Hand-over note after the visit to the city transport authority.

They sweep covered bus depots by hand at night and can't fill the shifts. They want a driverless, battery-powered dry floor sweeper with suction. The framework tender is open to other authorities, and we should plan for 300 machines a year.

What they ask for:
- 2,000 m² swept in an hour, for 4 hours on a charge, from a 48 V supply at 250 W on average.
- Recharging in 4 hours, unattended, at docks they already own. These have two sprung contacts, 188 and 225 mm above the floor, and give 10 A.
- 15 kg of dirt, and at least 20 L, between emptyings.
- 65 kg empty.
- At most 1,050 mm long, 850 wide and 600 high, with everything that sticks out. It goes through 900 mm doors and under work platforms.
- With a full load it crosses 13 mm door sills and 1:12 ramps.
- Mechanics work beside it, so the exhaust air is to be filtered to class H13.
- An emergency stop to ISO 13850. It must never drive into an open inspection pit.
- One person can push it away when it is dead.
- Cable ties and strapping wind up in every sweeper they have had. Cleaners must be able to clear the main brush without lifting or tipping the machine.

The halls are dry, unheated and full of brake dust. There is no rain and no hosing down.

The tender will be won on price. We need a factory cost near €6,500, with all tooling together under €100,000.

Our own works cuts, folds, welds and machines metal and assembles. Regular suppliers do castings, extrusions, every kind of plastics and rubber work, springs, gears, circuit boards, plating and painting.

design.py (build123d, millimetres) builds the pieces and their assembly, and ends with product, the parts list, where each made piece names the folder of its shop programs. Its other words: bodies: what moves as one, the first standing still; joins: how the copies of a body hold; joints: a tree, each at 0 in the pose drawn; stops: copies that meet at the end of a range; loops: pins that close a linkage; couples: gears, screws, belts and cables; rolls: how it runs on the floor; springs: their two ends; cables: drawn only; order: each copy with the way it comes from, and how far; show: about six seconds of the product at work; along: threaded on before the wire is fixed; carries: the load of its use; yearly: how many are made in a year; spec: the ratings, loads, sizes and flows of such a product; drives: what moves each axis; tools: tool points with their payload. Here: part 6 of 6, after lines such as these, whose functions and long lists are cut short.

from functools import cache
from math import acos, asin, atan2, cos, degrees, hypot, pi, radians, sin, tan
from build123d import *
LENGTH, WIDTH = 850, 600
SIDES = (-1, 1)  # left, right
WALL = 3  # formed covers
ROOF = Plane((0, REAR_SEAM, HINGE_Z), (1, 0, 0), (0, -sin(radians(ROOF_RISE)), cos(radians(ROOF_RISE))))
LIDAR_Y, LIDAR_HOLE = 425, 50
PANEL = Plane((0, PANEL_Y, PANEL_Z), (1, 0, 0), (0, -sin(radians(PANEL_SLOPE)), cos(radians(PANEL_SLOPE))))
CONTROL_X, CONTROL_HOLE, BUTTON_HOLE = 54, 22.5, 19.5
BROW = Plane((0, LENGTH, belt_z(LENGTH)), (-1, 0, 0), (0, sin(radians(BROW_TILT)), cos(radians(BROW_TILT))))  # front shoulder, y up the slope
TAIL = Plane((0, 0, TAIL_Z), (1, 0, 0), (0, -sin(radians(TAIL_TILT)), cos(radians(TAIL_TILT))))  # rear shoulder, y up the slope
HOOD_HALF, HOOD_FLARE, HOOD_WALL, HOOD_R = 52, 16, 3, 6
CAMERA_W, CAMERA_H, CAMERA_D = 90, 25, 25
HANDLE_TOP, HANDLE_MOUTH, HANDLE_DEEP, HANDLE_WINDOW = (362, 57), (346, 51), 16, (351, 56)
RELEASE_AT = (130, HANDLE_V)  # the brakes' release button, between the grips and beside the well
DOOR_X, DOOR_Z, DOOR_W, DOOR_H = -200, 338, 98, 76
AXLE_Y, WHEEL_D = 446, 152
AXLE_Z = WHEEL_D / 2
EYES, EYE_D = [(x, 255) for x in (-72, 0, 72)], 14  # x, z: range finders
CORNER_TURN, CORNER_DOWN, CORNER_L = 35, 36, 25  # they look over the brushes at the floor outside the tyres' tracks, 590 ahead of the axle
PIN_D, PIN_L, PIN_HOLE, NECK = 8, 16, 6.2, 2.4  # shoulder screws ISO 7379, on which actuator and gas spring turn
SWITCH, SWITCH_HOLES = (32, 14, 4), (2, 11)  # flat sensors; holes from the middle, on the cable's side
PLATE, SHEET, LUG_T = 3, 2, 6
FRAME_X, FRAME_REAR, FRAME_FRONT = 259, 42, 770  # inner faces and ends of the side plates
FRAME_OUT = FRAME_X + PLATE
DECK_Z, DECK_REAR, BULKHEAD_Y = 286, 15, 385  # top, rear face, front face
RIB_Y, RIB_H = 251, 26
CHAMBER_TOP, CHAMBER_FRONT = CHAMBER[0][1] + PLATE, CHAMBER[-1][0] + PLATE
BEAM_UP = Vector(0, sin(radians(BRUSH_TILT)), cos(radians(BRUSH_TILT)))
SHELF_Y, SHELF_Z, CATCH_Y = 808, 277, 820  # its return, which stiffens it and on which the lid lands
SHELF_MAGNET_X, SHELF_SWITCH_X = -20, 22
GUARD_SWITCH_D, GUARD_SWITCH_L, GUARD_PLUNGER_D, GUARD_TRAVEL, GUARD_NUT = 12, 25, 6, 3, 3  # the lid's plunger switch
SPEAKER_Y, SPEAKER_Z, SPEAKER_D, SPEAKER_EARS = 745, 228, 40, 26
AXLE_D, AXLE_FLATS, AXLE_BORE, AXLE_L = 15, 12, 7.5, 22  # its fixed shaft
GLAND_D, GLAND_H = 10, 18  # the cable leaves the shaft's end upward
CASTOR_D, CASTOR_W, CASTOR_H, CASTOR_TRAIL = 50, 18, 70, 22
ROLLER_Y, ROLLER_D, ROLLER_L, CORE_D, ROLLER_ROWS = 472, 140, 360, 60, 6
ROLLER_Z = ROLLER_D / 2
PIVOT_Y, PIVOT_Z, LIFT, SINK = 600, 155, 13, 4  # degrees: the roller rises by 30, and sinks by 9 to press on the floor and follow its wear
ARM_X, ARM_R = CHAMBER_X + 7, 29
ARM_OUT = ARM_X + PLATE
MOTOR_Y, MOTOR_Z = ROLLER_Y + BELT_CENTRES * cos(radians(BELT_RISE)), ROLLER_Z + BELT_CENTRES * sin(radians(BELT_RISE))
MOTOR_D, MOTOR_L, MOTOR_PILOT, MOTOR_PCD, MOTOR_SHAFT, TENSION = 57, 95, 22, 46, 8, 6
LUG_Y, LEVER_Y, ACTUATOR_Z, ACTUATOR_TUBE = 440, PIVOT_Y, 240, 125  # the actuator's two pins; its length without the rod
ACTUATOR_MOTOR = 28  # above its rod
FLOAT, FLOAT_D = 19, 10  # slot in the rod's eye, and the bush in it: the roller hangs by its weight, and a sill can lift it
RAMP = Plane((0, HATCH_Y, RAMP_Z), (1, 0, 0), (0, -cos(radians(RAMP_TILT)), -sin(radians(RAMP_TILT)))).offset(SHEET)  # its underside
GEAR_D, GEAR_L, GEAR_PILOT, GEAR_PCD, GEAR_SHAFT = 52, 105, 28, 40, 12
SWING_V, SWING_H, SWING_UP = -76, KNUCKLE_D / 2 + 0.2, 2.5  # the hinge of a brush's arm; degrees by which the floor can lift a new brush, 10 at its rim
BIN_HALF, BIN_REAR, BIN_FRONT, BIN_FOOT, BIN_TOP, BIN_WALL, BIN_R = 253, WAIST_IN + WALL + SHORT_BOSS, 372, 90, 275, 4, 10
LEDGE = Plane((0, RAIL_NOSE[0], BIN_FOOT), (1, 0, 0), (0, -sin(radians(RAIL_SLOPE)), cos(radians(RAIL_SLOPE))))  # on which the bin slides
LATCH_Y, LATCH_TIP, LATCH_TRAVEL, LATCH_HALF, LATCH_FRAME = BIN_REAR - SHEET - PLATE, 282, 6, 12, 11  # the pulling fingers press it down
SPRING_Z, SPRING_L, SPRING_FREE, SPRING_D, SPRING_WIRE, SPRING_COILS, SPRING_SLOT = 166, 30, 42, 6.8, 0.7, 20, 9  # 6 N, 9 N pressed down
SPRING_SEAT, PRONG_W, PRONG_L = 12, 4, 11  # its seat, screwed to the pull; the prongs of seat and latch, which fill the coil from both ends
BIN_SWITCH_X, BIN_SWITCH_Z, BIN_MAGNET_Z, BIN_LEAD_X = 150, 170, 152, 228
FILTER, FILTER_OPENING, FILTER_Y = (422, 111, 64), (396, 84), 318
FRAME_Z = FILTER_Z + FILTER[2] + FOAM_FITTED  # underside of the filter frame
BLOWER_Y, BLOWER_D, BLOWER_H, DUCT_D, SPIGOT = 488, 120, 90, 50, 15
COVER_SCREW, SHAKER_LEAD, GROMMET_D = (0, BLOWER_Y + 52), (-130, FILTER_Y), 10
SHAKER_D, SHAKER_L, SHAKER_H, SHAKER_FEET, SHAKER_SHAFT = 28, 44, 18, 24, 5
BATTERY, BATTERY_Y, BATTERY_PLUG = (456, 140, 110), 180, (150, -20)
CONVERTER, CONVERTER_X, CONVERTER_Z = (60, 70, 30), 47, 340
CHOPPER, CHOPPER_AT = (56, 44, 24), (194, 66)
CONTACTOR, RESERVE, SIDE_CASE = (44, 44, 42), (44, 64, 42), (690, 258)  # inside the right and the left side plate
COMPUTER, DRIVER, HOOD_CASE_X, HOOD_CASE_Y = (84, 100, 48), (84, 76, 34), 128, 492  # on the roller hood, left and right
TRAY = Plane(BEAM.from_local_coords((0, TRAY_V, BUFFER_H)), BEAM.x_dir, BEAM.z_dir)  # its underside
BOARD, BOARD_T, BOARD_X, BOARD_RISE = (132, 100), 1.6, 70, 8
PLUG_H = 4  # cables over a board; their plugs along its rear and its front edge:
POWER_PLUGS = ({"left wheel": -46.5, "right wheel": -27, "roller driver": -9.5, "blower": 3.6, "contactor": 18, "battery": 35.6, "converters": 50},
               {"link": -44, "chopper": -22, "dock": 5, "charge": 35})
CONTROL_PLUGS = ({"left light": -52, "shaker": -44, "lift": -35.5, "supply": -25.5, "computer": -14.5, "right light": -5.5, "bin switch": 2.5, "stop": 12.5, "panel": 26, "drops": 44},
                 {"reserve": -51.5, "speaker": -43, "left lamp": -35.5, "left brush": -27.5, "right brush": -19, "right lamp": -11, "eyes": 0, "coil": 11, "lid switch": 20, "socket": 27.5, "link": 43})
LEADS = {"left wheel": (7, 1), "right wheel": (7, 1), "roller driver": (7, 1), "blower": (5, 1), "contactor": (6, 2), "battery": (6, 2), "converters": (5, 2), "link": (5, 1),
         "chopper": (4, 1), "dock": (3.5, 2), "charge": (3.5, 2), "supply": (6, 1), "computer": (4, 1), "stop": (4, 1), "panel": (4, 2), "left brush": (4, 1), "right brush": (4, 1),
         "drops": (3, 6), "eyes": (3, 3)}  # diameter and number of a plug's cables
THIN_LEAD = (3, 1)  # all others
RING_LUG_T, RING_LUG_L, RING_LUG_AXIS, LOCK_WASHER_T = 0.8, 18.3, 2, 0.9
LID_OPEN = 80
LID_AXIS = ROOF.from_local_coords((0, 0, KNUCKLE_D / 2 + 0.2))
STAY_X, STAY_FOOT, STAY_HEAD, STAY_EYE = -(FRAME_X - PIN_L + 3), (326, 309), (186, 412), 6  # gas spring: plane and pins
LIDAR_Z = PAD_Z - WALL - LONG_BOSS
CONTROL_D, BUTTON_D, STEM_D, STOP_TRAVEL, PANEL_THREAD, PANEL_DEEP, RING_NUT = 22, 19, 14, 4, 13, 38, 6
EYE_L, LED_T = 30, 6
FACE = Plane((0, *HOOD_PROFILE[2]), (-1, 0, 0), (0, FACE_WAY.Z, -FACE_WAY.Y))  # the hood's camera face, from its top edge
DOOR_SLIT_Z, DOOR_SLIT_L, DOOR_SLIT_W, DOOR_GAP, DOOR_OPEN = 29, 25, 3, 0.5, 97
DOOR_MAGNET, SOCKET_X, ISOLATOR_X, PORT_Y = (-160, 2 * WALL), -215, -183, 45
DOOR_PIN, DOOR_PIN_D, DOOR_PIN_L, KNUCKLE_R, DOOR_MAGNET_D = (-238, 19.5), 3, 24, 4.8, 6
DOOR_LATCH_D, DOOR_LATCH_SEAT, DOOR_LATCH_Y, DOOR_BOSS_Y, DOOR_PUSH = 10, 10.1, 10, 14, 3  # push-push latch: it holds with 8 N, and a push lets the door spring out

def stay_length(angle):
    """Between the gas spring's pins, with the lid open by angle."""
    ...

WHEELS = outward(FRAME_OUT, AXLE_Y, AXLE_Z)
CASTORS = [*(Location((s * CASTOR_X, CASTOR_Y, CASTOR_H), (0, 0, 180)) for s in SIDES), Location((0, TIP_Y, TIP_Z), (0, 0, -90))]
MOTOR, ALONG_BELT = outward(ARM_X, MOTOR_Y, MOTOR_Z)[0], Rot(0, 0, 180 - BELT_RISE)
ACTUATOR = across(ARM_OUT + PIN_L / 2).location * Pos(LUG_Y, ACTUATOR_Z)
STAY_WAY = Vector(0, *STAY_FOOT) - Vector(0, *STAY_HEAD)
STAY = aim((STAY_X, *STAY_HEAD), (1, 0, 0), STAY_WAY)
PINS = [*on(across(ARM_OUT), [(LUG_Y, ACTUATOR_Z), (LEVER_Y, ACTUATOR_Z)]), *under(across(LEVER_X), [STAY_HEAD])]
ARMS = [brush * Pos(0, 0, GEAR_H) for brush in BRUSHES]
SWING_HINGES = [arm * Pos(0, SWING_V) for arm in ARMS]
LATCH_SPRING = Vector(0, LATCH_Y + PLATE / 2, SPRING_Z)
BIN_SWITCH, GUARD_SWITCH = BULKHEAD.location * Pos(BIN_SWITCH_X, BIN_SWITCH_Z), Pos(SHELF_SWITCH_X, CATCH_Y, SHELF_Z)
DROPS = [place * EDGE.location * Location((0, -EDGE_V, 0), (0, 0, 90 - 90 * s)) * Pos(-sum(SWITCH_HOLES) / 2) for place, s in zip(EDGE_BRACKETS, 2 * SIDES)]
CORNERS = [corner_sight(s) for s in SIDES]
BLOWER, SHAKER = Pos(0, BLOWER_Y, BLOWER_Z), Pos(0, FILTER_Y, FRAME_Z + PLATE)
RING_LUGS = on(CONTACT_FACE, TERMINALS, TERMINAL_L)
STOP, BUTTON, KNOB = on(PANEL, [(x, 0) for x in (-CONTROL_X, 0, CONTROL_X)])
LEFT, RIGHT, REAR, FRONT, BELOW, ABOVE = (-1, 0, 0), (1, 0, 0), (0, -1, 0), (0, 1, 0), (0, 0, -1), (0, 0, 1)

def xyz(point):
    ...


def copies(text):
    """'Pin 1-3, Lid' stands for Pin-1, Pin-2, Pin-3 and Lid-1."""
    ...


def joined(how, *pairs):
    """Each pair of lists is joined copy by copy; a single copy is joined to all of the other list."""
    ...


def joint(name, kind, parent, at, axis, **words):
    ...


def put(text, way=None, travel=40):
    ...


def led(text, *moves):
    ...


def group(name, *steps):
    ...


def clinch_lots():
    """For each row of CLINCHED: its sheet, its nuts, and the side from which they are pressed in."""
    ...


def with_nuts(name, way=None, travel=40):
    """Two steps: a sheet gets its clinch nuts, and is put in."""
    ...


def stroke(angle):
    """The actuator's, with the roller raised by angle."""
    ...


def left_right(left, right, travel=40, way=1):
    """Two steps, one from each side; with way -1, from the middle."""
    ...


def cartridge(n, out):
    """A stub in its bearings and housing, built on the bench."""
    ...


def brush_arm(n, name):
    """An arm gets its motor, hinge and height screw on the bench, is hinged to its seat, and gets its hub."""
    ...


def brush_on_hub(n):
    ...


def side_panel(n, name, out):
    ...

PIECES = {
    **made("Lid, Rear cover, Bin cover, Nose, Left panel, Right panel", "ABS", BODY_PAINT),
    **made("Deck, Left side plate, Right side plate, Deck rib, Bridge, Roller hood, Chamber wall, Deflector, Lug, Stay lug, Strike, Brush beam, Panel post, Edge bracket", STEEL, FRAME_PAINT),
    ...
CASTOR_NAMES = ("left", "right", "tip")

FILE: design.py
BODIES = {
    "frame": "Deck",
    "left wheel": "Hub rotor 1, Tyre 1",
    "right wheel": "Hub rotor 2, Tyre 2",
    **{f"{name} swivel": f"Castor fork {n}" for n, name in enumerate(CASTOR_NAMES, 1)},
    **{f"{name} castor": f"Castor wheel {n}" for n, name in enumerate(CASTOR_NAMES, 1)},
    "lift": "Motor arm, Lever arm, Cross shaft, Pivot screw 1-2, Bearing housing 1-2, Housing screw 1-6, Outer ring 1-4, Roller motor, Motor screw 1-4, Belt, "
            "Belt guard, Guard post 1-2, Guard screw 1-2, Pin 2, Pin nut 2",
    "roller": "Roller half 1-2, Roller screw 1-4, Stub 1-2, Inner ring 1-4, Circlip 1-2, Big pulley, Pulley screw 1",
    "roller rotor": "Roller motor shaft, Small pulley, Pulley screw 2",
    "actuator": "Actuator",
    "stroke": "Actuator rod",
    "float": "Float bush",
    "left arm": "Left brush arm, Arm leaf 1, Swing screw 5-6, Height screw 1, Height nut 1, Gearmotor 1, Gearmotor screw 1-4",
    "right arm": "Right brush arm, Arm leaf 2, Swing screw 7-8, Height screw 2, Height nut 2, Gearmotor 2, Gearmotor screw 5-8",
    "left brush": "Gearmotor shaft 1, Brush hub 1, Spring pin 1, Side brush 1, Brush screw 1-3",
    "right brush": "Gearmotor shaft 2, Brush hub 2, Spring pin 2, Side brush 2, Brush screw 4-6",
    "fan": "Impeller",
    "shaker": "Shaker shaft, Weight 1-2, Weight screw 1-2",
    "bin": "Bin, Bin cover, Bin boss 1-4, Bin screw 1-4, Bin pull, Pull screw 1-4, Pull nut 1-4, Latch guide 1-2, Latch screw 1-2, Latch nut 1-3, Latch spring, Spring seat, Seat screw, "
           "Switch magnet, Magnet screw 1-2, Magnet nut 1-2",
    "latch": "Bin latch",
    "door": "Door, Door magnet",
    "door latch": "Door plunger",
    "lid": "Lid, Lid leaf 1-2, Hinge screw 5-8, Lid beam, Pin 3, Pin nut 3, Stay spacer 2, Lidar, Lidar ring, Lidar dome, Lidar seal, Lidar plate, Lidar screw 1-4, Lidar boss 1-3, "
           "Lidar plate screw 1-3, Camera hood, Camera bracket, Bracket screw 1-2, Camera, Camera screw 1-2, Catch, Camera hood screw 1-2, Stop button, Stop nut, Mode switch, Mode nut, Start button, Start nut, "
           + next(nuts for sheet, nuts, _ in clinch_lots() if sheet == "Camera bracket"),
    "lid switch": "Guard plunger",
    "stay": "Gas spring rod",
    "stay tube": "Gas spring tube",
    "stop": "Stop head",
    "mode": "Mode knob",
}

# Set screws, pivot screws, the stay pin, and the screws of housings, motors, wheel clamps and shaker go in with medium threadlocker.
# The wheel caps' bolts are tightened evenly to 15 N m.
JOINS = [
    # MIG fillets, stitched along the thin sheet
    *joined("weld", ("Deck", "Left side plate, Right side plate, Deck rib, Bridge, Deflector, Chamber wall 1-2, Lug, Stay lug, Strike"),
            ("Roller hood", "Chamber wall 1-2, Deflector"), ("Deflector", "Chamber wall 1-2"), ("Brush beam", "Cross tube, Gusset 1-2, Hinge seat 1-2"), ("Gusset 1-2", "Hinge seat 1-2"), ("Cross tube", "Gusset 1-2"),
            ("Left side plate", "Chamber wall 1, Bridge, Brush beam, Cross tube, Panel post 1, Edge bracket 1, Edge bracket 3"),
            ("Right side plate", "Chamber wall 2, Bridge, Brush beam, Cross tube, Panel post 2, Edge bracket 2, Edge bracket 4"),
            ("Cross shaft", "Motor arm, Lever arm")),
    *joined("press", *[(nuts, sheet) for sheet, nuts, _ in clinch_lots()]),
    *joined("clamp", ("Roller half 1-2", "Stub 1"), ("Roller half 1-2", "Stub 2"), ("Duct clip", "Duct"), ("Hose clip", "Exhaust hose")),
    *joined("press", ("Pivot bush 1-2", "Left side plate, Right side plate"), ("Outer ring 1-2", "Bearing housing 1"), ("Outer ring 3-4", "Bearing housing 2"),
            ("Inner ring 1-2", "Stub 1"), ("Inner ring 3-4", "Stub 2"), ("Spring pin 1-2", "Brush hub 1-2"), ("Board post 1-8", "Tray"), ("Guard post 1-2", "Motor arm"),
            ("Duct, Exhaust hose", "Blower")),
    *joined("glue", ("Bin boss 1-4", "Bin cover"), ("Nose boss 1-4, Lap strip 1-2, Range finder 1-3, Corner sensor 1-2, Front lens 1-2", "Nose"), ("Front lamp 1-2", "Front lens 1-2"), ("Rear boss 1-2, Port", "Rear cover"),
            ("Panel boss 1-2, Flank boss 1-2, Flank lens 1", "Left panel"), ("Panel boss 3-4, Flank boss 3-4, Flank lens 2", "Right panel"),
            ("Door pin 1-2", "Port"), ("Flank light 1-2", "Flank lens 1-2"), ("Lidar boss 1-3, Lid beam", "Lid"),
            ("Top seal, Mouth seal", "Deck"), ("Magnet", "Brush beam"), ("Door latch, Door magnet", "Port, Door"), ("Battery pad", "Battery strap"),
            ("Filter seal 1-2", "Filter box, Filter frame"), ("Rear tray seal, Front tray seal", "Tray")),
]

SINK_STROKE, LIFT_STROKE = round(stroke(-SINK) + 0.05, 1), round(stroke(LIFT) - 0.05, 1)
JOINTS = [
    *[joint(f"{name} wheel", "hinge", "frame", place.position, RIGHT) for name, place in zip(CASTOR_NAMES, WHEELS)],
    *[joint(f"{name} swivel", "hinge", "frame", place.position, ABOVE) for name, place in zip(CASTOR_NAMES, CASTORS)],
    *[joint(f"{name} castor", "hinge", f"{name} swivel", (place * Pos(CASTOR_TRAIL, 0, CASTOR_D / 2 - CASTOR_H)).position, Plane(place).y_dir) for name, place in zip(CASTOR_NAMES, CASTORS)],
    joint("lift", "hinge", "frame", (0, PIVOT_Y, PIVOT_Z), LEFT, range=[-SINK, LIFT]),
    joint("roller", "hinge", "lift", (0, ROLLER_Y, ROLLER_Z), LEFT),
    joint("roller rotor", "hinge", "lift", MOTOR.position, LEFT),
    joint("actuator", "hinge", "frame", ACTUATOR.position, RIGHT),
    joint("stroke", "slide", "actuator", ACTUATOR.position, FRONT, range=[SINK_STROKE, LIFT_STROKE], after={"float": 0}),
    joint("float", "slide", "stroke", PINS[1].position, FRONT, range=[0, FLOAT], holds_by="load"),
    *[joint(f"{name} arm", "hinge", "frame", (place * Pos(0, 0, SWING_H)).position, Plane(place).x_dir, range=[0, SWING_UP]) for name, place in zip(CASTOR_NAMES, SWING_HINGES)],
    *[joint(f"{name} brush", "hinge", f"{name} arm", place.position, Plane(place).z_dir) for name, place in zip(CASTOR_NAMES, ARMS)],
    joint("fan", "hinge", "frame", BLOWER.position, ABOVE),
    joint("shaker", "hinge", "frame", (SHAKER * Pos(0, 0, SHAKER_H)).position, RIGHT),
    joint("bin", "slide", "frame", LEDGE.from_local_coords((0, BIN_FRONT / 2)), -LEDGE.y_dir, range=[0, BIN_FRONT], comes_out=True, after={"latch": LATCH_TRAVEL}),
    joint("latch", "slide", "bin", LATCH_SPRING, BELOW, range=[0, LATCH_TRAVEL]),
    joint("door", "hinge", "frame", (*DOOR_PIN, DOOR_Z), BELOW, range=[0, DOOR_OPEN]),
    joint("door latch", "slide", "frame", (*DOOR_MAGNET, DOOR_Z), FRONT, range=[0, DOOR_PUSH], holds_by=["Door latch-1", "Door plunger-1"]),  # let go, it springs out by 10
    joint("lid", "hinge", "frame", LID_AXIS, RIGHT, range=[0, LID_OPEN], holds_by=["Gas spring tube-1", "Gas spring rod-1"]),
    joint("lid switch", "slide", "frame", GUARD_SWITCH.position, ABOVE, range=[0, GUARD_TRAVEL], after={"lid": LID_OPEN}, holds_by=["Guard switch-1", "Guard plunger-1"]),  # its own spring lifts it
    joint("stay", "hinge", "frame", (STAY_X, *STAY_FOOT), RIGHT),
    joint("stay tube", "slide", "stay", STAY.position, -STAY_WAY.normalized(), range=[0, round(stay_length(LID_OPEN) - stay_length(0) + 0.05, 1)]),
    joint("stop", "slide", "lid", STOP.position, -PANEL.z_dir, range=[0, STOP_TRAVEL], holds_by=["Stop button-1", "Stop head-1"]),
    joint("mode", "hinge", "lid", KNOB.position, PANEL.z_dir, holds_by=["Mode switch-1", "Mode knob-1"]),  # its three positions are 45 degrees apart
]

DRIVES = [
    *[{"joint": f"{name} wheel", "by": copies(f"Hub stator {n}, Hub rotor {n}"), "rated": 8.5, "peak": 25.5, "speed": 930, "brake": True} for n, name in enumerate(CASTOR_NAMES[:2], 1)],
    *[{"joint": f"{name} brush", "by": copies(f"Gearmotor {n}, Gearmotor shaft {n}"), "rated": 2.7, "peak": 6, "speed": 660} for n, name in enumerate(CASTOR_NAMES[:2], 1)],
    {"joint": "roller", "by": copies("Roller motor, Roller motor shaft"), "rated": 1.8, "peak": 4.5, "speed": 4500},
    {"joint": "stroke", "by": copies("Actuator, Actuator rod"), "rated": 200, "peak": 250, "speed": 10, "brake": True},
    {"joint": "fan", "by": copies("Blower, Impeller"), "rated": 0.1, "peak": 0.2, "speed": 72000},
    {"joint": "shaker", "by": copies("Shaker motor, Shaker shaft"), "rated": 0.02, "peak": 0.06, "speed": 18000},
]

ORDER = [
    group("frame", *with_nuts("Deck"),
          group("chamber", *with_nuts("Roller hood"), put("Deflector", REAR), *left_right("Chamber wall 1", "Chamber wall 2")), put("@chamber", FRONT),
          put("Lug", FRONT), put("Stay lug, Strike, Deck rib", ABOVE), *with_nuts("Bridge", ABOVE), *with_nuts("Right side plate", RIGHT, 80),
          group("beam", *with_nuts("Brush beam"), put("Gusset 1-2", BEAM_UP, 130), put("Cross tube", LEFT, 2 * FRAME_OUT), *left_right("Hinge seat 1", "Hinge seat 2", 10)), put("@beam", LEFT),
          *with_nuts("Left side plate", LEFT, 80), *with_nuts("Panel post 1", LEFT), *with_nuts("Panel post 2", RIGHT),
          *left_right("Edge bracket 1, Edge bracket 3", "Edge bracket 2, Edge bracket 4")),
    put("@frame"), put("Window trim, Lead trim", REAR),
    *left_right("Pivot bush 1", "Pivot bush 2", way=-1),
    *left_right("Wheel block 1", "Wheel block 2", way=-1), *left_right("Block bolt 1-2", "Block bolt 3-4"),
    put("Castor head 1, Castor fork 1, Castor wheel 1", BELOW), put("Castor head 2, Castor fork 2, Castor wheel 2", BELOW), put("Castor nut 1-2", ABOVE),
    put("Bin rail 1-2", ABOVE), put("Rail screw 1-4", BELOW),
    put("Top seal", BELOW), put("Mouth seal, Bin switch", REAR), put("Sensor screw 1-2", REAR),
    put("Magnet", ABOVE), put("Guard switch, Guard plunger", ABOVE), led("Guard nut", (0, 0, -GUARD_SWITCH_L - 2), (0, -60, 0), (0, 0, 100)),
    *[put(text, Plane(place).z_dir, 15) for n, place in enumerate(DROPS, 1) for text in (f"Drop sensor {n}", f"Sensor screw {2 * n + 1}-{2 * n + 2}")],

    cartridge(1, LEFT), cartridge(2, RIGHT),
    group("swing", put("Cross shaft"), *left_right("Motor arm", "Lever arm", 80), put("Guard post 1-2", RIGHT), *left_right("@cartridge 1", "@cartridge 2", 60),
          *left_right("Housing screw 1-3", "Housing screw 4-6"),
          put("Roller half 1", ABOVE, 80), put("Roller half 2", BELOW, 80), put("Roller screw 1-2", ABOVE, 90), put("Roller screw 3-4", BELOW, 90),
          put("Roller motor, Roller motor shaft", RIGHT), put("Motor screw 1-4", LEFT),
          put("Small pulley", LEFT),
          {**put("Belt"), "in_place": "wound"},  # endless: it is hung over the small pulley, and the big one, which has no flanges, slides into it
          put("Big pulley", LEFT), put("Pulley screw 1-2", BELOW, 15), put("Belt guard", LEFT), put("Guard screw 1-2", LEFT)),
    put("@swing", BELOW, 280), *left_right("Pivot screw 1", "Pivot screw 2"),
    group("actuator", put("Actuator, Actuator rod"), put("Float bush", RIGHT)), put("@actuator", ABOVE, 80), put("Pin 1-2", RIGHT), put("Pin nut 1-2", LEFT, 10),
    group("hatch", *with_nuts("Roller hatch"), put("Ramp skirt", RAMP.z_dir, 15), put("Long strip 2", RAMP.z_dir, 15), put("Skirt screw 5-8", RAMP.z_dir, 15)),
    put("@hatch", REAR, 440), put("Hatch screw 1-4", REAR),
    put("Front skirt", FRONT), put("Long strip 1", FRONT), put("Skirt screw 1-4", FRONT),
    *[led(f"{name} {n}", (-0.5 * s, 0, 0), (0, 0, -40)) for name in ("Side skirt", "Short strip") for n, s in enumerate(SIDES, 1)], *left_right("Side skirt screw 1-2", "Side skirt screw 3-4", 15),
    group("tip castor", put("Tip bracket"), put("Castor head 3, Castor fork 3, Castor wheel 3", BELOW), put("Castor nut 3", ABOVE)),
    led("@tip castor", (0, 10, 0), (0, 0, -140)), put("Tip screw 1-4", FRONT, 15),
    put("Hub stator 1, Hub rotor 1, Tyre 1", BELOW, 160), put("Hub stator 2, Hub rotor 2, Tyre 2", BELOW, 160), put("Wheel cap 1-2", BELOW), put("Cap bolt 1-4", BELOW),
    *brush_arm(1, "Left brush arm"), *brush_arm(2, "Right brush arm"),

    group("contacts", put("Contact block"), put("Contact bar 1-2", FRONT), put("Contact screw 1-4", REAR), put("Terminal sleeve 1-2", REAR)),
    put("@contacts", FRONT), put("Contact block screw 1-2", REAR), put("Ring lug 1-2", REAR), put("Terminal washer 1-2", REAR), led("Terminal screw 1-2", (0, -50, 0), (0, 0, 150)),
    put("Speaker", LEFT), put("Speaker screw 1-2", LEFT),
    group("nose", put("Nose"), put("Nose boss 1-4, Lap strip 1-2, Range finder 1-3, Front lens 1-2", REAR), put("Front lamp 1-2", REAR),
          *[put(f"Corner sensor {n}", -sight.z_dir) for n, sight in enumerate(CORNERS, 1)]),
    put("@nose", FRONT, 180), put("Nose screw 1-4", REAR),
    put("Logic converter, Motor converter", REAR), put("Converter screw 1-4", REAR), put("Brake chopper", REAR, 120), put("Computer, Roller driver", ABOVE, 200), put("Case screw 1-6", ABOVE, 200),
    *left_right("Reserve pack", "Contactor", way=-1), *left_right("Side case screw 1-2", "Side case screw 3-4", 100, way=-1),
    group("port", put("Port"), put("Charging socket, Isolator", REAR, 60), put("Door latch, Door plunger", REAR, 60), put("Charging socket nut, Isolator nut", FRONT),
          group("door", put("Door"), put("Door magnet", FRONT)), put("@door", REAR), put("Door pin 1", BELOW), put("Door pin 2", ABOVE)),
    group("rear cover", put("Rear cover"), put("Rear boss 1-2", FRONT), put("@port", FRONT, 130)),
    led("@rear cover", (0, -130, 0)), put("Rear screw 1-2", FRONT),
    put("Handle housing", TAIL.z_dir, 60), put("Handle bar 1-2", TAIL.z_dir), led("Handle bolt 1-2", -TAIL.z_dir * 70, (0, 150, 0), (0, 0, 150)), put("Handle bolt 3-4", -TAIL.z_dir, 130),
    put("Release button", TAIL.z_dir, 60), put("Release nut", -TAIL.z_dir, 130),

    put("Blower buffer 1-3", ABOVE), group("blower", put("Blower, Impeller"), group("hose", put("Exhaust hose"), put("Hose clip", RIGHT)), put("@hose", LEFT)),
    led("@blower", (10, 0, 0), (0, 0, 200)), put("Blower screw 1-3", ABOVE, 200),
    group("duct", put("Duct"), put("Duct clip", BELOW)), put("@duct", ABOVE),
    put("Tray buffer 1-4", BEAM_UP),
    group("electronics", *with_nuts("Tray"), put("Board post 1-8", -BEAM_UP), put("Control board, Power board", BEAM_UP, 60), put("Board screw 1-8", BEAM_UP),
          put("Rear tray seal, Front tray seal", BEAM_UP, 60)),
    led("@electronics", BEAM_UP * 20, (0, -55, 150)), put("Tray screw 1-4", BEAM_UP),
    led("Tray cover", BEAM_UP * 20, (0, -50, 100)), put("Tray cover screw 1-4", BEAM_UP),
    led("Battery", (0, 0, RIB_H + 4), (0, 10, 0), (0, 0, 200)), group("strap", put("Battery strap"), put("Battery pad", BELOW)), put("@strap", ABOVE, 130), put("Strap screw 1-2", ABOVE),
    put("Filter box", ABOVE, 120), put("Filter standoff 1-4", ABOVE), put("Filter buffer 1-4", ABOVE), put("Filter seal 1", ABOVE, 90), put("Filter", ABOVE, 90),
    group("shaker", *with_nuts("Filter frame"), put("Filter seal 2", BELOW), put("Shaker motor, Shaker shaft", ABOVE), put("Shaker screw 1-2", ABOVE),
          *left_right("Weight 1", "Weight 2"), put("Weight screw 1-2", ABOVE)),
    put("@shaker", ABOVE, 60), put("Filter cover", ABOVE, 60), put("Grommet", ABOVE), put("Thumb screw 1-5", ABOVE),

    *side_panel(2, "Right panel", RIGHT),
    group("lidar", put("Lidar, Lidar ring, Lidar dome"), put("Lidar plate", BELOW), put("Lidar screw 1-4", BELOW), put("Lidar seal", ABOVE)),
    group("camera", *with_nuts("Camera bracket"), put("Camera", FACE.y_dir), put("Camera screw 1-2", -FACE.y_dir, 15)),
    group("stay", put("Lid beam"), put("Stay spacer 2", LEFT), put("Gas spring rod, Gas spring tube", LEFT), put("Pin 3", LEFT), put("Pin nut 3", RIGHT)),
    group("lid", put("Lid"), put("@stay", -ROOF.z_dir, 120), put("Fixed leaf 1, Lid leaf 1", ROOF.z_dir), put("Fixed leaf 2, Lid leaf 2", ROOF.z_dir), put("Hinge screw 5-8", ROOF.z_dir),
          put("Lidar boss 1-3", BELOW), put("@lidar", BELOW, 80), put("Lidar plate screw 1-3", BELOW),
          put("@camera", BROW.z_dir), put("Catch", -BROW.z_dir), put("Bracket screw 1-2", -BROW.z_dir), put("Camera hood", BROW.z_dir, 60), put("Camera hood screw 1-2", -BROW.z_dir),
          put("Stop button, Stop head", PANEL.z_dir, 60), put("Mode switch, Mode knob", PANEL.z_dir, 60), put("Start button", PANEL.z_dir, 60), put("Stop nut, Mode nut, Start nut", -PANEL.z_dir)),
    # The gas spring hangs loose while the hinges are screwed on; its foot is pinned last, with the lid held open, where it stands at its free length
    put("Stay spacer 1", ABOVE), put("@lid", ABOVE, 200), put("Hinge screw 1-4", ROOF.z_dir), put("Stay pin", LEFT), *side_panel(1, "Left panel", LEFT),

    *brush_on_hub(1), *brush_on_hub(2),
    group("bin face", put("Bin cover"), put("Bin boss 1-4", FRONT)),
    group("bin", put("Bin"), put("Switch magnet", FRONT), put("Magnet screw 1-2", FRONT), put("Magnet nut 1-2", REAR), put("Bin pull", REAR), put("Pull screw 1-4", REAR), led("Pull nut 1-4", (0, 90, 0), (0, 0, 200)),
          group("latch", put("Bin latch"), *[led(name, (0, 0, -PRONG_L - 1), (0, -20, 0)) for name in ("Latch spring", "Spring seat")]),
          put("@latch", REAR), put("Latch guide 1-2", REAR), put("Latch screw 1-2, Seat screw", REAR), led("Latch nut 1-3", (0, 140, 0), (0, 0, 200)),
          put("@bin face", REAR, 120), put("Bin screw 1-4", FRONT, 200)),
    put("@bin", -LEDGE.y_dir, 400),  # the hook's slope presses the latch down
]

# Rails
#   48 V, 40 A: battery with its own 50 A fuse > isolator > main fuse on the power board, in single cores of 6 mm2.
#   Charging, 10 A in 1.5 mm2: the socket goes straight to the battery's fused charging port, the dock contacts through a fuse and an ideal diode, so the pack
#   can't feed the bare bars; the controller reads their voltage, and so knows that it is docked. The diode's driver is fed from the charging path itself,
#   so it works with the isolator off or the pack flat. Below 5 C the pack's protection board feeds its heater first, with 3 A, and then the cells.
#   48 V drives, 19 A (45 A for 2 s): behind the contactor. Each wheel 5.5 A (16 A peak) and the roller driver 4 A (10 A), in 2 x 1.5 mm2 on two contacts a pole;
#   blower 3.5 A; brake chopper. A relay and 22 ohms charge the drives' capacitors before the contactor closes.
#   24 V, 10 A: motor converter > control board. Lamps 0.5 A; behind the motor relay, each on a fuse of its own, the brushes 2 A (4 A), lift 0.5 A and shaker 0.4 A.
#   24 V reserve, 2 A: standby pack > mode switch > release button > the release inputs of the wheel brakes. The knob stays in its third position, and the sprung
#   button between the grips frees the wheels only while it is held, however dead the robot is; the controller won't drive in that position.
#   12 V, 10 A: logic converter > computer 2 A, which feeds lidar and camera. The control board makes 5 V and 3.3 V for itself and its sensors.
#   Those currents are ratings. Sweeping takes 250 W on average: blower 110, roller 45, side brushes 20, wheels 35, computer and sensors 30, lamps 10;
#   85 % of the pack's 1280 Wh last 4.3 hours.
# Drivers and inputs
#   Wheels (drive, encoder and brake built in; the brake falls in without power), blower and roller driver take power and CAN in one cable each from the power board.
#   The roller driver feeds the roller motor and reads its Hall sensors. Brushes, shaker and lamps hang on MOSFETs of the control board, the brushes over shunts, by which
#   a jammed one is switched off; the lift hangs on its H-bridge, the speaker on its amplifier; range finders, drop sensors, mode switch and start button go to its inputs.
#   Stop button, lid switch, bin switch and the charging socket's break contact form one loop, which feeds contactor, precharge relay and motor relay: each cuts
#   all drives within 30 ms and leaves the computer on. The button's second contact takes the wheels' enable away. The controller reads both switched rails,
#   and won't start on a welded contact. A bump that the optical sensors miss shows in the inertial sensor and in the wheels' following error, and stops the drives.
#   The lift lowers the roller until its motor draws the set current.
# Each cable ends in a keyed plug or a ring lug, and is tied to the side plate; plugs, ties and all lugs but the dock's are left out
POWER_LEAD, SIGNAL_LEAD = "#d2691e rubber", "black rubber"


def cable(d, finish, *corners):
    """Straight runs with round corners. A corner may name its body first; one on "slack" only bellies out the span across a joint."""
    bodies = [c[0] if isinstance(c[0], str) else "frame" for c in map(tuple, corners)]
    points = [Vector(*tuple(c)[-3:]) for c in corners]
    legs = [(b - a).normalized() for a, b in zip(points, points[1:])]
    through = [[bodies[0], xyz(points[0]), xyz(legs[0])]]
    for body, point, a, b in zip(bodies[1:], points[1:], legs, legs[1:]):
        reach = 3.3 * d * tan(radians(a.get_angle(b)) / 2)
        through += [] if body == "slack" else [[body, xyz(point - a * reach), xyz(a)], [body, xyz(point + b * reach), xyz(b)]]
    return {"d": d, "finish": finish, "through": [*through, [bodies[-1], xyz(points[-1]), xyz(legs[-1])]]}


def plug(board, name, core=0):
    """From a board's plug out of the tray."""
    side, (rear, front) = board
    (edge, u), (d, count) = (-1, rear[name]) if name in rear else (1, front[name]), LEADS.get(name, THIN_LEAD)
    x = side * BOARD_X + u + d * (core - (count - 1) / 2)
    return [TRAY.from_local_coords((x, edge * v, BOARD_RISE + BOARD_T + PLUG_H)) for v in (BOARD[1] / 2, 92 if edge < 0 else 87)]


def lead(board, name, climb, *corners, core=0):
    """A cable from a plug; with a height, it first climbs to it."""
    start, out = plug(board, name, core)
    heavy = name != "link" and (board is POWER or name == "supply")
    return cable(LEADS.get(name, THIN_LEAD)[0], POWER_LEAD if heavy else SIGNAL_LEAD, start, out, *([(out.X, out.Y, climb)] if climb else []), *corners)


def trunk(board, name, x, z, *corners, core=0):
    """From a plug into the lane at x, z along the right side plate."""
    return lead(board, name, z, (x, 540, z), *corners, core=core)


def into_lid(row, z):
    """Up from the outer lane, and along the hinge line into the lid."""
    y = 120 + 6 * row
    return [(252, y, z), (252, y, 412), (215, y, 418), ("slack", 150, y, 405), ("lid", 95 + 6 * row, y, 438)]


def into_converter(x, z, y, to_x):
    return [(x, y, z), (175, y, 398), (to_x, y, 398), (to_x, y, CONVERTER_Z + CONVERTER[1] / 2)]


def from_computer(x, lane_x, z):
    return [(x, 448, CHAMBER_TOP + COMPUTER[2]), (x, 448, z), (lane_x, 448, z)]


def into_battery(row, x, z):
    """Up from a lane to the battery's terminals."""
    y, top = BATTERY_Y + BATTERY_PLUG[1] + 8 * row - 12, DECK_Z + BATTERY[2] + 9
    return [(x, y, z), (x, y, top), (BATTERY_PLUG[0] + 15, y, top)]


def into_drop(n):
    """The last stretch to a drop sensor's end."""
    return [(DROPS[n] * Pos(SWITCH[0] / 2 + run, 0, SWITCH[2] / 2)).position for run in (12, 0)]


def behind_panel(x, deep=0):
    return ("lid", *PANEL.from_local_coords((x, 0, -PANEL_DEEP - deep)))


POWER, CONTROL = (1, POWER_PLUGS), (-1, CONTROL_PLUGS)

FLANKS, SHAKER_Z = list(zip(SIDES, CASTOR_NAMES)), FRAME_Z + PLATE + SHAKER_H
CABLES = [
    cable(6, POWER_LEAD, (ISOLATOR_X + 9.5, 68, DOOR_Z), (242, 68, 349), *into_battery(1, 242, 349)),
    trunk(POWER, "battery", 243, DOOR_Z, (243, 57, DOOR_Z), (ISOLATOR_X + 9.5, 59, DOOR_Z)),
    trunk(POWER, "battery", 236, 346, *into_battery(2, 236, 346), core=1),
    cable(6, POWER_LEAD, (SOCKET_X, 62, DOOR_Z + 9.5), (SOCKET_X, 62, 370), (233, 62, 356), *into_battery(0, 233, 356)),
    *[lead(POWER, "charge", 250, (x - 104, 700, 300), (x, 590, 354), *into_battery(3, x, 354), core=n) for n, x in enumerate((242, 246))],
    lead(CONTROL, "socket", 246, (-30, 700, 292), (244, 560, 322), (244, 71, 322), (SOCKET_X, 71, 314), (SOCKET_X, 71, DOOR_Z - 9.5)),
    *[lead(POWER, "dock", 0, *[(lug * Pos(RING_LUG_L + run, 0, RING_LUG_AXIS)).position for run in (26, 0)], core=n) for n, lug in enumerate(RING_LUGS)],
    *[lead(POWER, "contactor", z, (160, SIDE_CASE[0] - 10, z), (FRAME_X - CONTACTOR[2], SIDE_CASE[0] - 10, z), core=n) for n, z in enumerate((266, 258))],
    lead(CONTROL, "coil", 250, (120, SIDE_CASE[0] + 14, 258), (FRAME_X - CONTACTOR[2], SIDE_CASE[0] + 14, 258)),
    lead(CONTROL, "reserve", 256, (-135, SIDE_CASE[0], 258), (RESERVE[2] - FRAME_X, SIDE_CASE[0], 258)),
    trunk(POWER, "converters", 238, 305, *into_converter(238, 305, 82, 62), core=1),
    trunk(CONTROL, "supply", 245, 305, *into_converter(245, 305, 89, 32)),
    trunk(POWER, "converters", 238, 313, *into_converter(238, 313, 82, -32)),
    cable(5, POWER_LEAD, *from_computer(-105, 245, 313), *into_converter(245, 313, 89, -62)),
    lead(POWER, "chopper", 250, (110, 700, 290), (238, 560, 329), (238, CHOPPER_AT[1], 329), (*CHOPPER_AT, 329), (*CHOPPER_AT, DECK_Z + CHOPPER[2])),
    *[lead(POWER, f"{name} wheel", 299, (s * 228, 470, 299), *[(s * (FRAME_OUT - AXLE_L - GLAND_D / 2), AXLE_Y, z) for z in (200, AXLE_Z + GLAND_H)]) for s, name in FLANKS],
    lead(POWER, "blower", 0, (0, 575, 222), (0, BLOWER_Y + 42, 222)),
    lead(POWER, "roller driver", 0, (146, 585, 205), (146, HOOD_CASE_Y + DRIVER[1] / 2, 205)),
    cable(7, POWER_LEAD, (110, HOOD_CASE_Y + DRIVER[1] / 2, 200), (110, 565, 200), (50, 585, 200), ("slack", 0, 615, 185), ("lift", -60, MOTOR_Y, MOTOR_Z), ("lift", MOTOR_L - ARM_X, MOTOR_Y, MOTOR_Z)),
    lead(CONTROL, "lift", 280, (120, 620, 280), ("slack", 190, 620, 300), *[("actuator", ARM_OUT + PIN_L / 2, y, ACTUATOR_Z + ACTUATOR_MOTOR) for y in (560, LUG_Y + 96)]),
    lead(CONTROL, "shaker", 310, (SHAKER_LEAD[0], 500, 425), (*SHAKER_LEAD, 425), (*SHAKER_LEAD, SHAKER_Z), (-60, FILTER_Y + 32, SHAKER_Z), (-14, FILTER_Y + 32, SHAKER_Z),
         (-14, FILTER_Y + SHAKER_D / 2, SHAKER_Z)),
    *[lead(CONTROL, f"{name} brush", 232, (s * 75, 790, 245), ("slack", s * 120, 715, 280), *[(f"{name} arm", *(arm * Pos(0, -GEAR_D / 2 - run, GEAR_L - 14)).position) for run in (32, 0)])
      for (s, name), arm in zip(FLANKS, ARMS)],
    *[lead(CONTROL, f"{name} light", 276, (s * 240, 650, 276), (s * 240, 600, 235), (s * 294, 600, 235), (s * 294, 600, 264)) for s, name in FLANKS],
    *[lead(CONTROL, f"{name} lamp", 200, (s * 148, 820, 200), (s * 173, 815, 200), (s * 173, LENGTH - 0.6 - WALL - LED_T, 200)) for s, name in FLANKS],
    lead(CONTROL, "speaker", 205, (-148, 820, 205), (-175, 814, 205), (-215, 818, 205), (-269, 778, 205), (-269, SPEAKER_Y + 17, SPEAKER_Z - 11)),
    *[lead(CONTROL, "eyes", 212, (x, 822, 234), (x, 822, z - EYE_D / 2), core=n) for n, (x, z) in enumerate(EYES)],
    *[lead(CONTROL, "drops", 242, (s * 172, 660, 242), (s * 172, 795, 215), *[sight.from_local_coords((0, 0, -CORNER_L - run)) for run in (10, 0)], core=2 + n)
      for n, (s, sight) in enumerate(zip(SIDES, CORNERS))],
    *[lead(CONTROL, "drops", 282, (s * 244, 640, 282), (s * 244, 580, 200), (s * 275, 570, 200), (s * 278, 522, 150), *into_drop(n), core=1 + 3 * n) for n, s in enumerate(SIDES)],
    *[lead(CONTROL, "drops", 286, (s * 248, 640, 286), (s * 248, 575, 206), (s * 270, 562, 206), (s * 270, 140, 195), (s * 276, 115, 150), *into_drop(2 + n), core=5 * n) for n, s in enumerate(SIDES)],
    lead(CONTROL, "lid switch", 218, (SHELF_SWITCH_X, CATCH_Y, 232), (SHELF_SWITCH_X, CATCH_Y, SHELF_Z - GUARD_SWITCH_L)),
    trunk(CONTROL, "bin switch", 236, 296, (236, 416, 296), (236, 416, BIN_SWITCH_Z), (236, 400, BIN_SWITCH_Z), (218, 380.5, BIN_SWITCH_Z), (BIN_SWITCH_X + SWITCH[0] / 2, 380.5, BIN_SWITCH_Z)),
    lead(CONTROL, "link", 0, *reversed(plug(POWER, "link"))),
    lead(CONTROL, "computer", 0, (-60, 600, 205), (-90, 562, 205), (-90, HOOD_CASE_Y + COMPUTER[1] / 2, 205)),
    trunk(CONTROL, "stop", 252, 320, *into_lid(0, 320), ("lid", 0, 200, 420), ("lid", -20, 306, 414), behind_panel(-CONTROL_X, 18), behind_panel(-CONTROL_X)),
    trunk(CONTROL, "panel", 252, 326, *into_lid(1, 326), ("lid", 90, 200, 425), ("lid", 90, 306, 414), behind_panel(CONTROL_X, 18), behind_panel(CONTROL_X), core=1),
    lead(CONTROL, "panel", 333, (238, 540, 321), (238, 94, 321), *[TAIL.from_local_coords((*RELEASE_AT, -HANDLE_DEEP - PANEL_DEEP - run)) for run in (18, 0)]),
    cable(3, SIGNAL_LEAD, behind_panel(0), behind_panel(0, 14), behind_panel(CONTROL_X - 6, 14), behind_panel(CONTROL_X - 6)),
    cable(5, SIGNAL_LEAD, *from_computer(-129, 252, 332), *into_lid(2, 332), ("lid", 107, 380, 440), ("lid", 0, LIDAR_Y, 440), ("lid", 0, LIDAR_Y, LIDAR_Z)),
    cable(4, SIGNAL_LEAD, *from_computer(-153, 252, 338), *into_lid(3, 338), ("lid", 113, 540, 448), ("lid", 0, 700, 400), ("lid", 0, 780, 318), ("lid", *FACE.from_local_coords((0, -26, -HOOD_WALL - CAMERA_D)))),
]

product = {
    "name": "S9 autonomous floor sweeper",
    "yearly": 300,
    "pieces": PIECES,
    "bodies": {name: copies(text) for name, text in BODIES.items()},
    "joins": JOINS,
    "joints": JOINTS,
    "stops": [{"joint": "lid", "at": LID_OPEN, "between": ["Gas spring tube-1", "Gas spring rod-1"]},
              *[{"joint": f"{name} arm", "at": at, "between": [copy, "Brush beam-1"]}
                for n, name in enumerate(CASTOR_NAMES[:2], 1) for at, copy in ((0, f"Height screw-{n}"), (SWING_UP, f"{name.title()} brush arm-1"))],
              *[{"joint": "float", "at": at, "between": ["Float bush-1", "Actuator rod-1"]} for at in (0, FLOAT)],
              *[{"joint": "latch", "at": at, "between": ["Bin latch-1", "Latch guide-1"]} for at in (0, LATCH_TRAVEL)],
              {"joint": "bin", "at": 0, "between": ["Bin pull-1", "Bin rail-1"]}, {"joint": "door", "at": 0, "between": ["Door magnet-1", "Door plunger-1"]}],
    "springs": [{"copy": "Latch spring-1", "from": ["bin", xyz(LATCH_SPRING)], "to": ["latch", xyz(LATCH_SPRING + (0, 0, SPRING_L))]}],
    "loops": [{"between": ["float", "lift"], "at": [ARM_OUT + PIN_L / 2, LEVER_Y, ACTUATOR_Z], "axis": RIGHT}, {"between": ["stay tube", "lid"], "at": xyz(STAY.position), "axis": RIGHT}],
    "couples": [{"follows": "roller rotor", "drive": "roller", "between": ["Small pulley-1", "Big pulley-1"], "belt": "Belt-1"}],
    "drives": DRIVES,
    "tools": [{"on": "Bin-1", "at": [0, (BIN_REAR + BIN_FRONT) / 2, BIN_FOOT], "payload_kg": 15}],
    "carries": [{"on": ["Bin-1"], "newtons": 150}],
    "rolls": {"along": FRONT, "wheels": [["left wheel", "Tyre-1"], ["right wheel", "Tyre-2"]]},
    "cables": CABLES,
    "order": ORDER,
    "show": [{"move": {"stroke": LIFT_STROKE, "float": 0, "left swivel": 90, "right swivel": 90}, "seconds": 0.7},
             {"light": True, "move": {"stroke": 0, "float": 0, "fan": 1440}, "seconds": 0.7},
             {"move": {"roll": 600, "left brush": -720, "right brush": 720, "roller": 2880, "fan": 7200, "left castor": -1375, "right castor": -1375}, "seconds": 2.6, "steady": True},
             {"move": {"stroke": LIFT_STROKE, "float": 0, "shaker": 2160, "latch": LATCH_TRAVEL}, "seconds": 0.7},
             {"move": {"lid": LID_OPEN, "lid switch": GUARD_TRAVEL, "bin": 250, "door": 90}, "seconds": 1.5}],
    "spec": {"grams": 65000, "volts": 48, "watts": 250, "run_hours": 4},
}
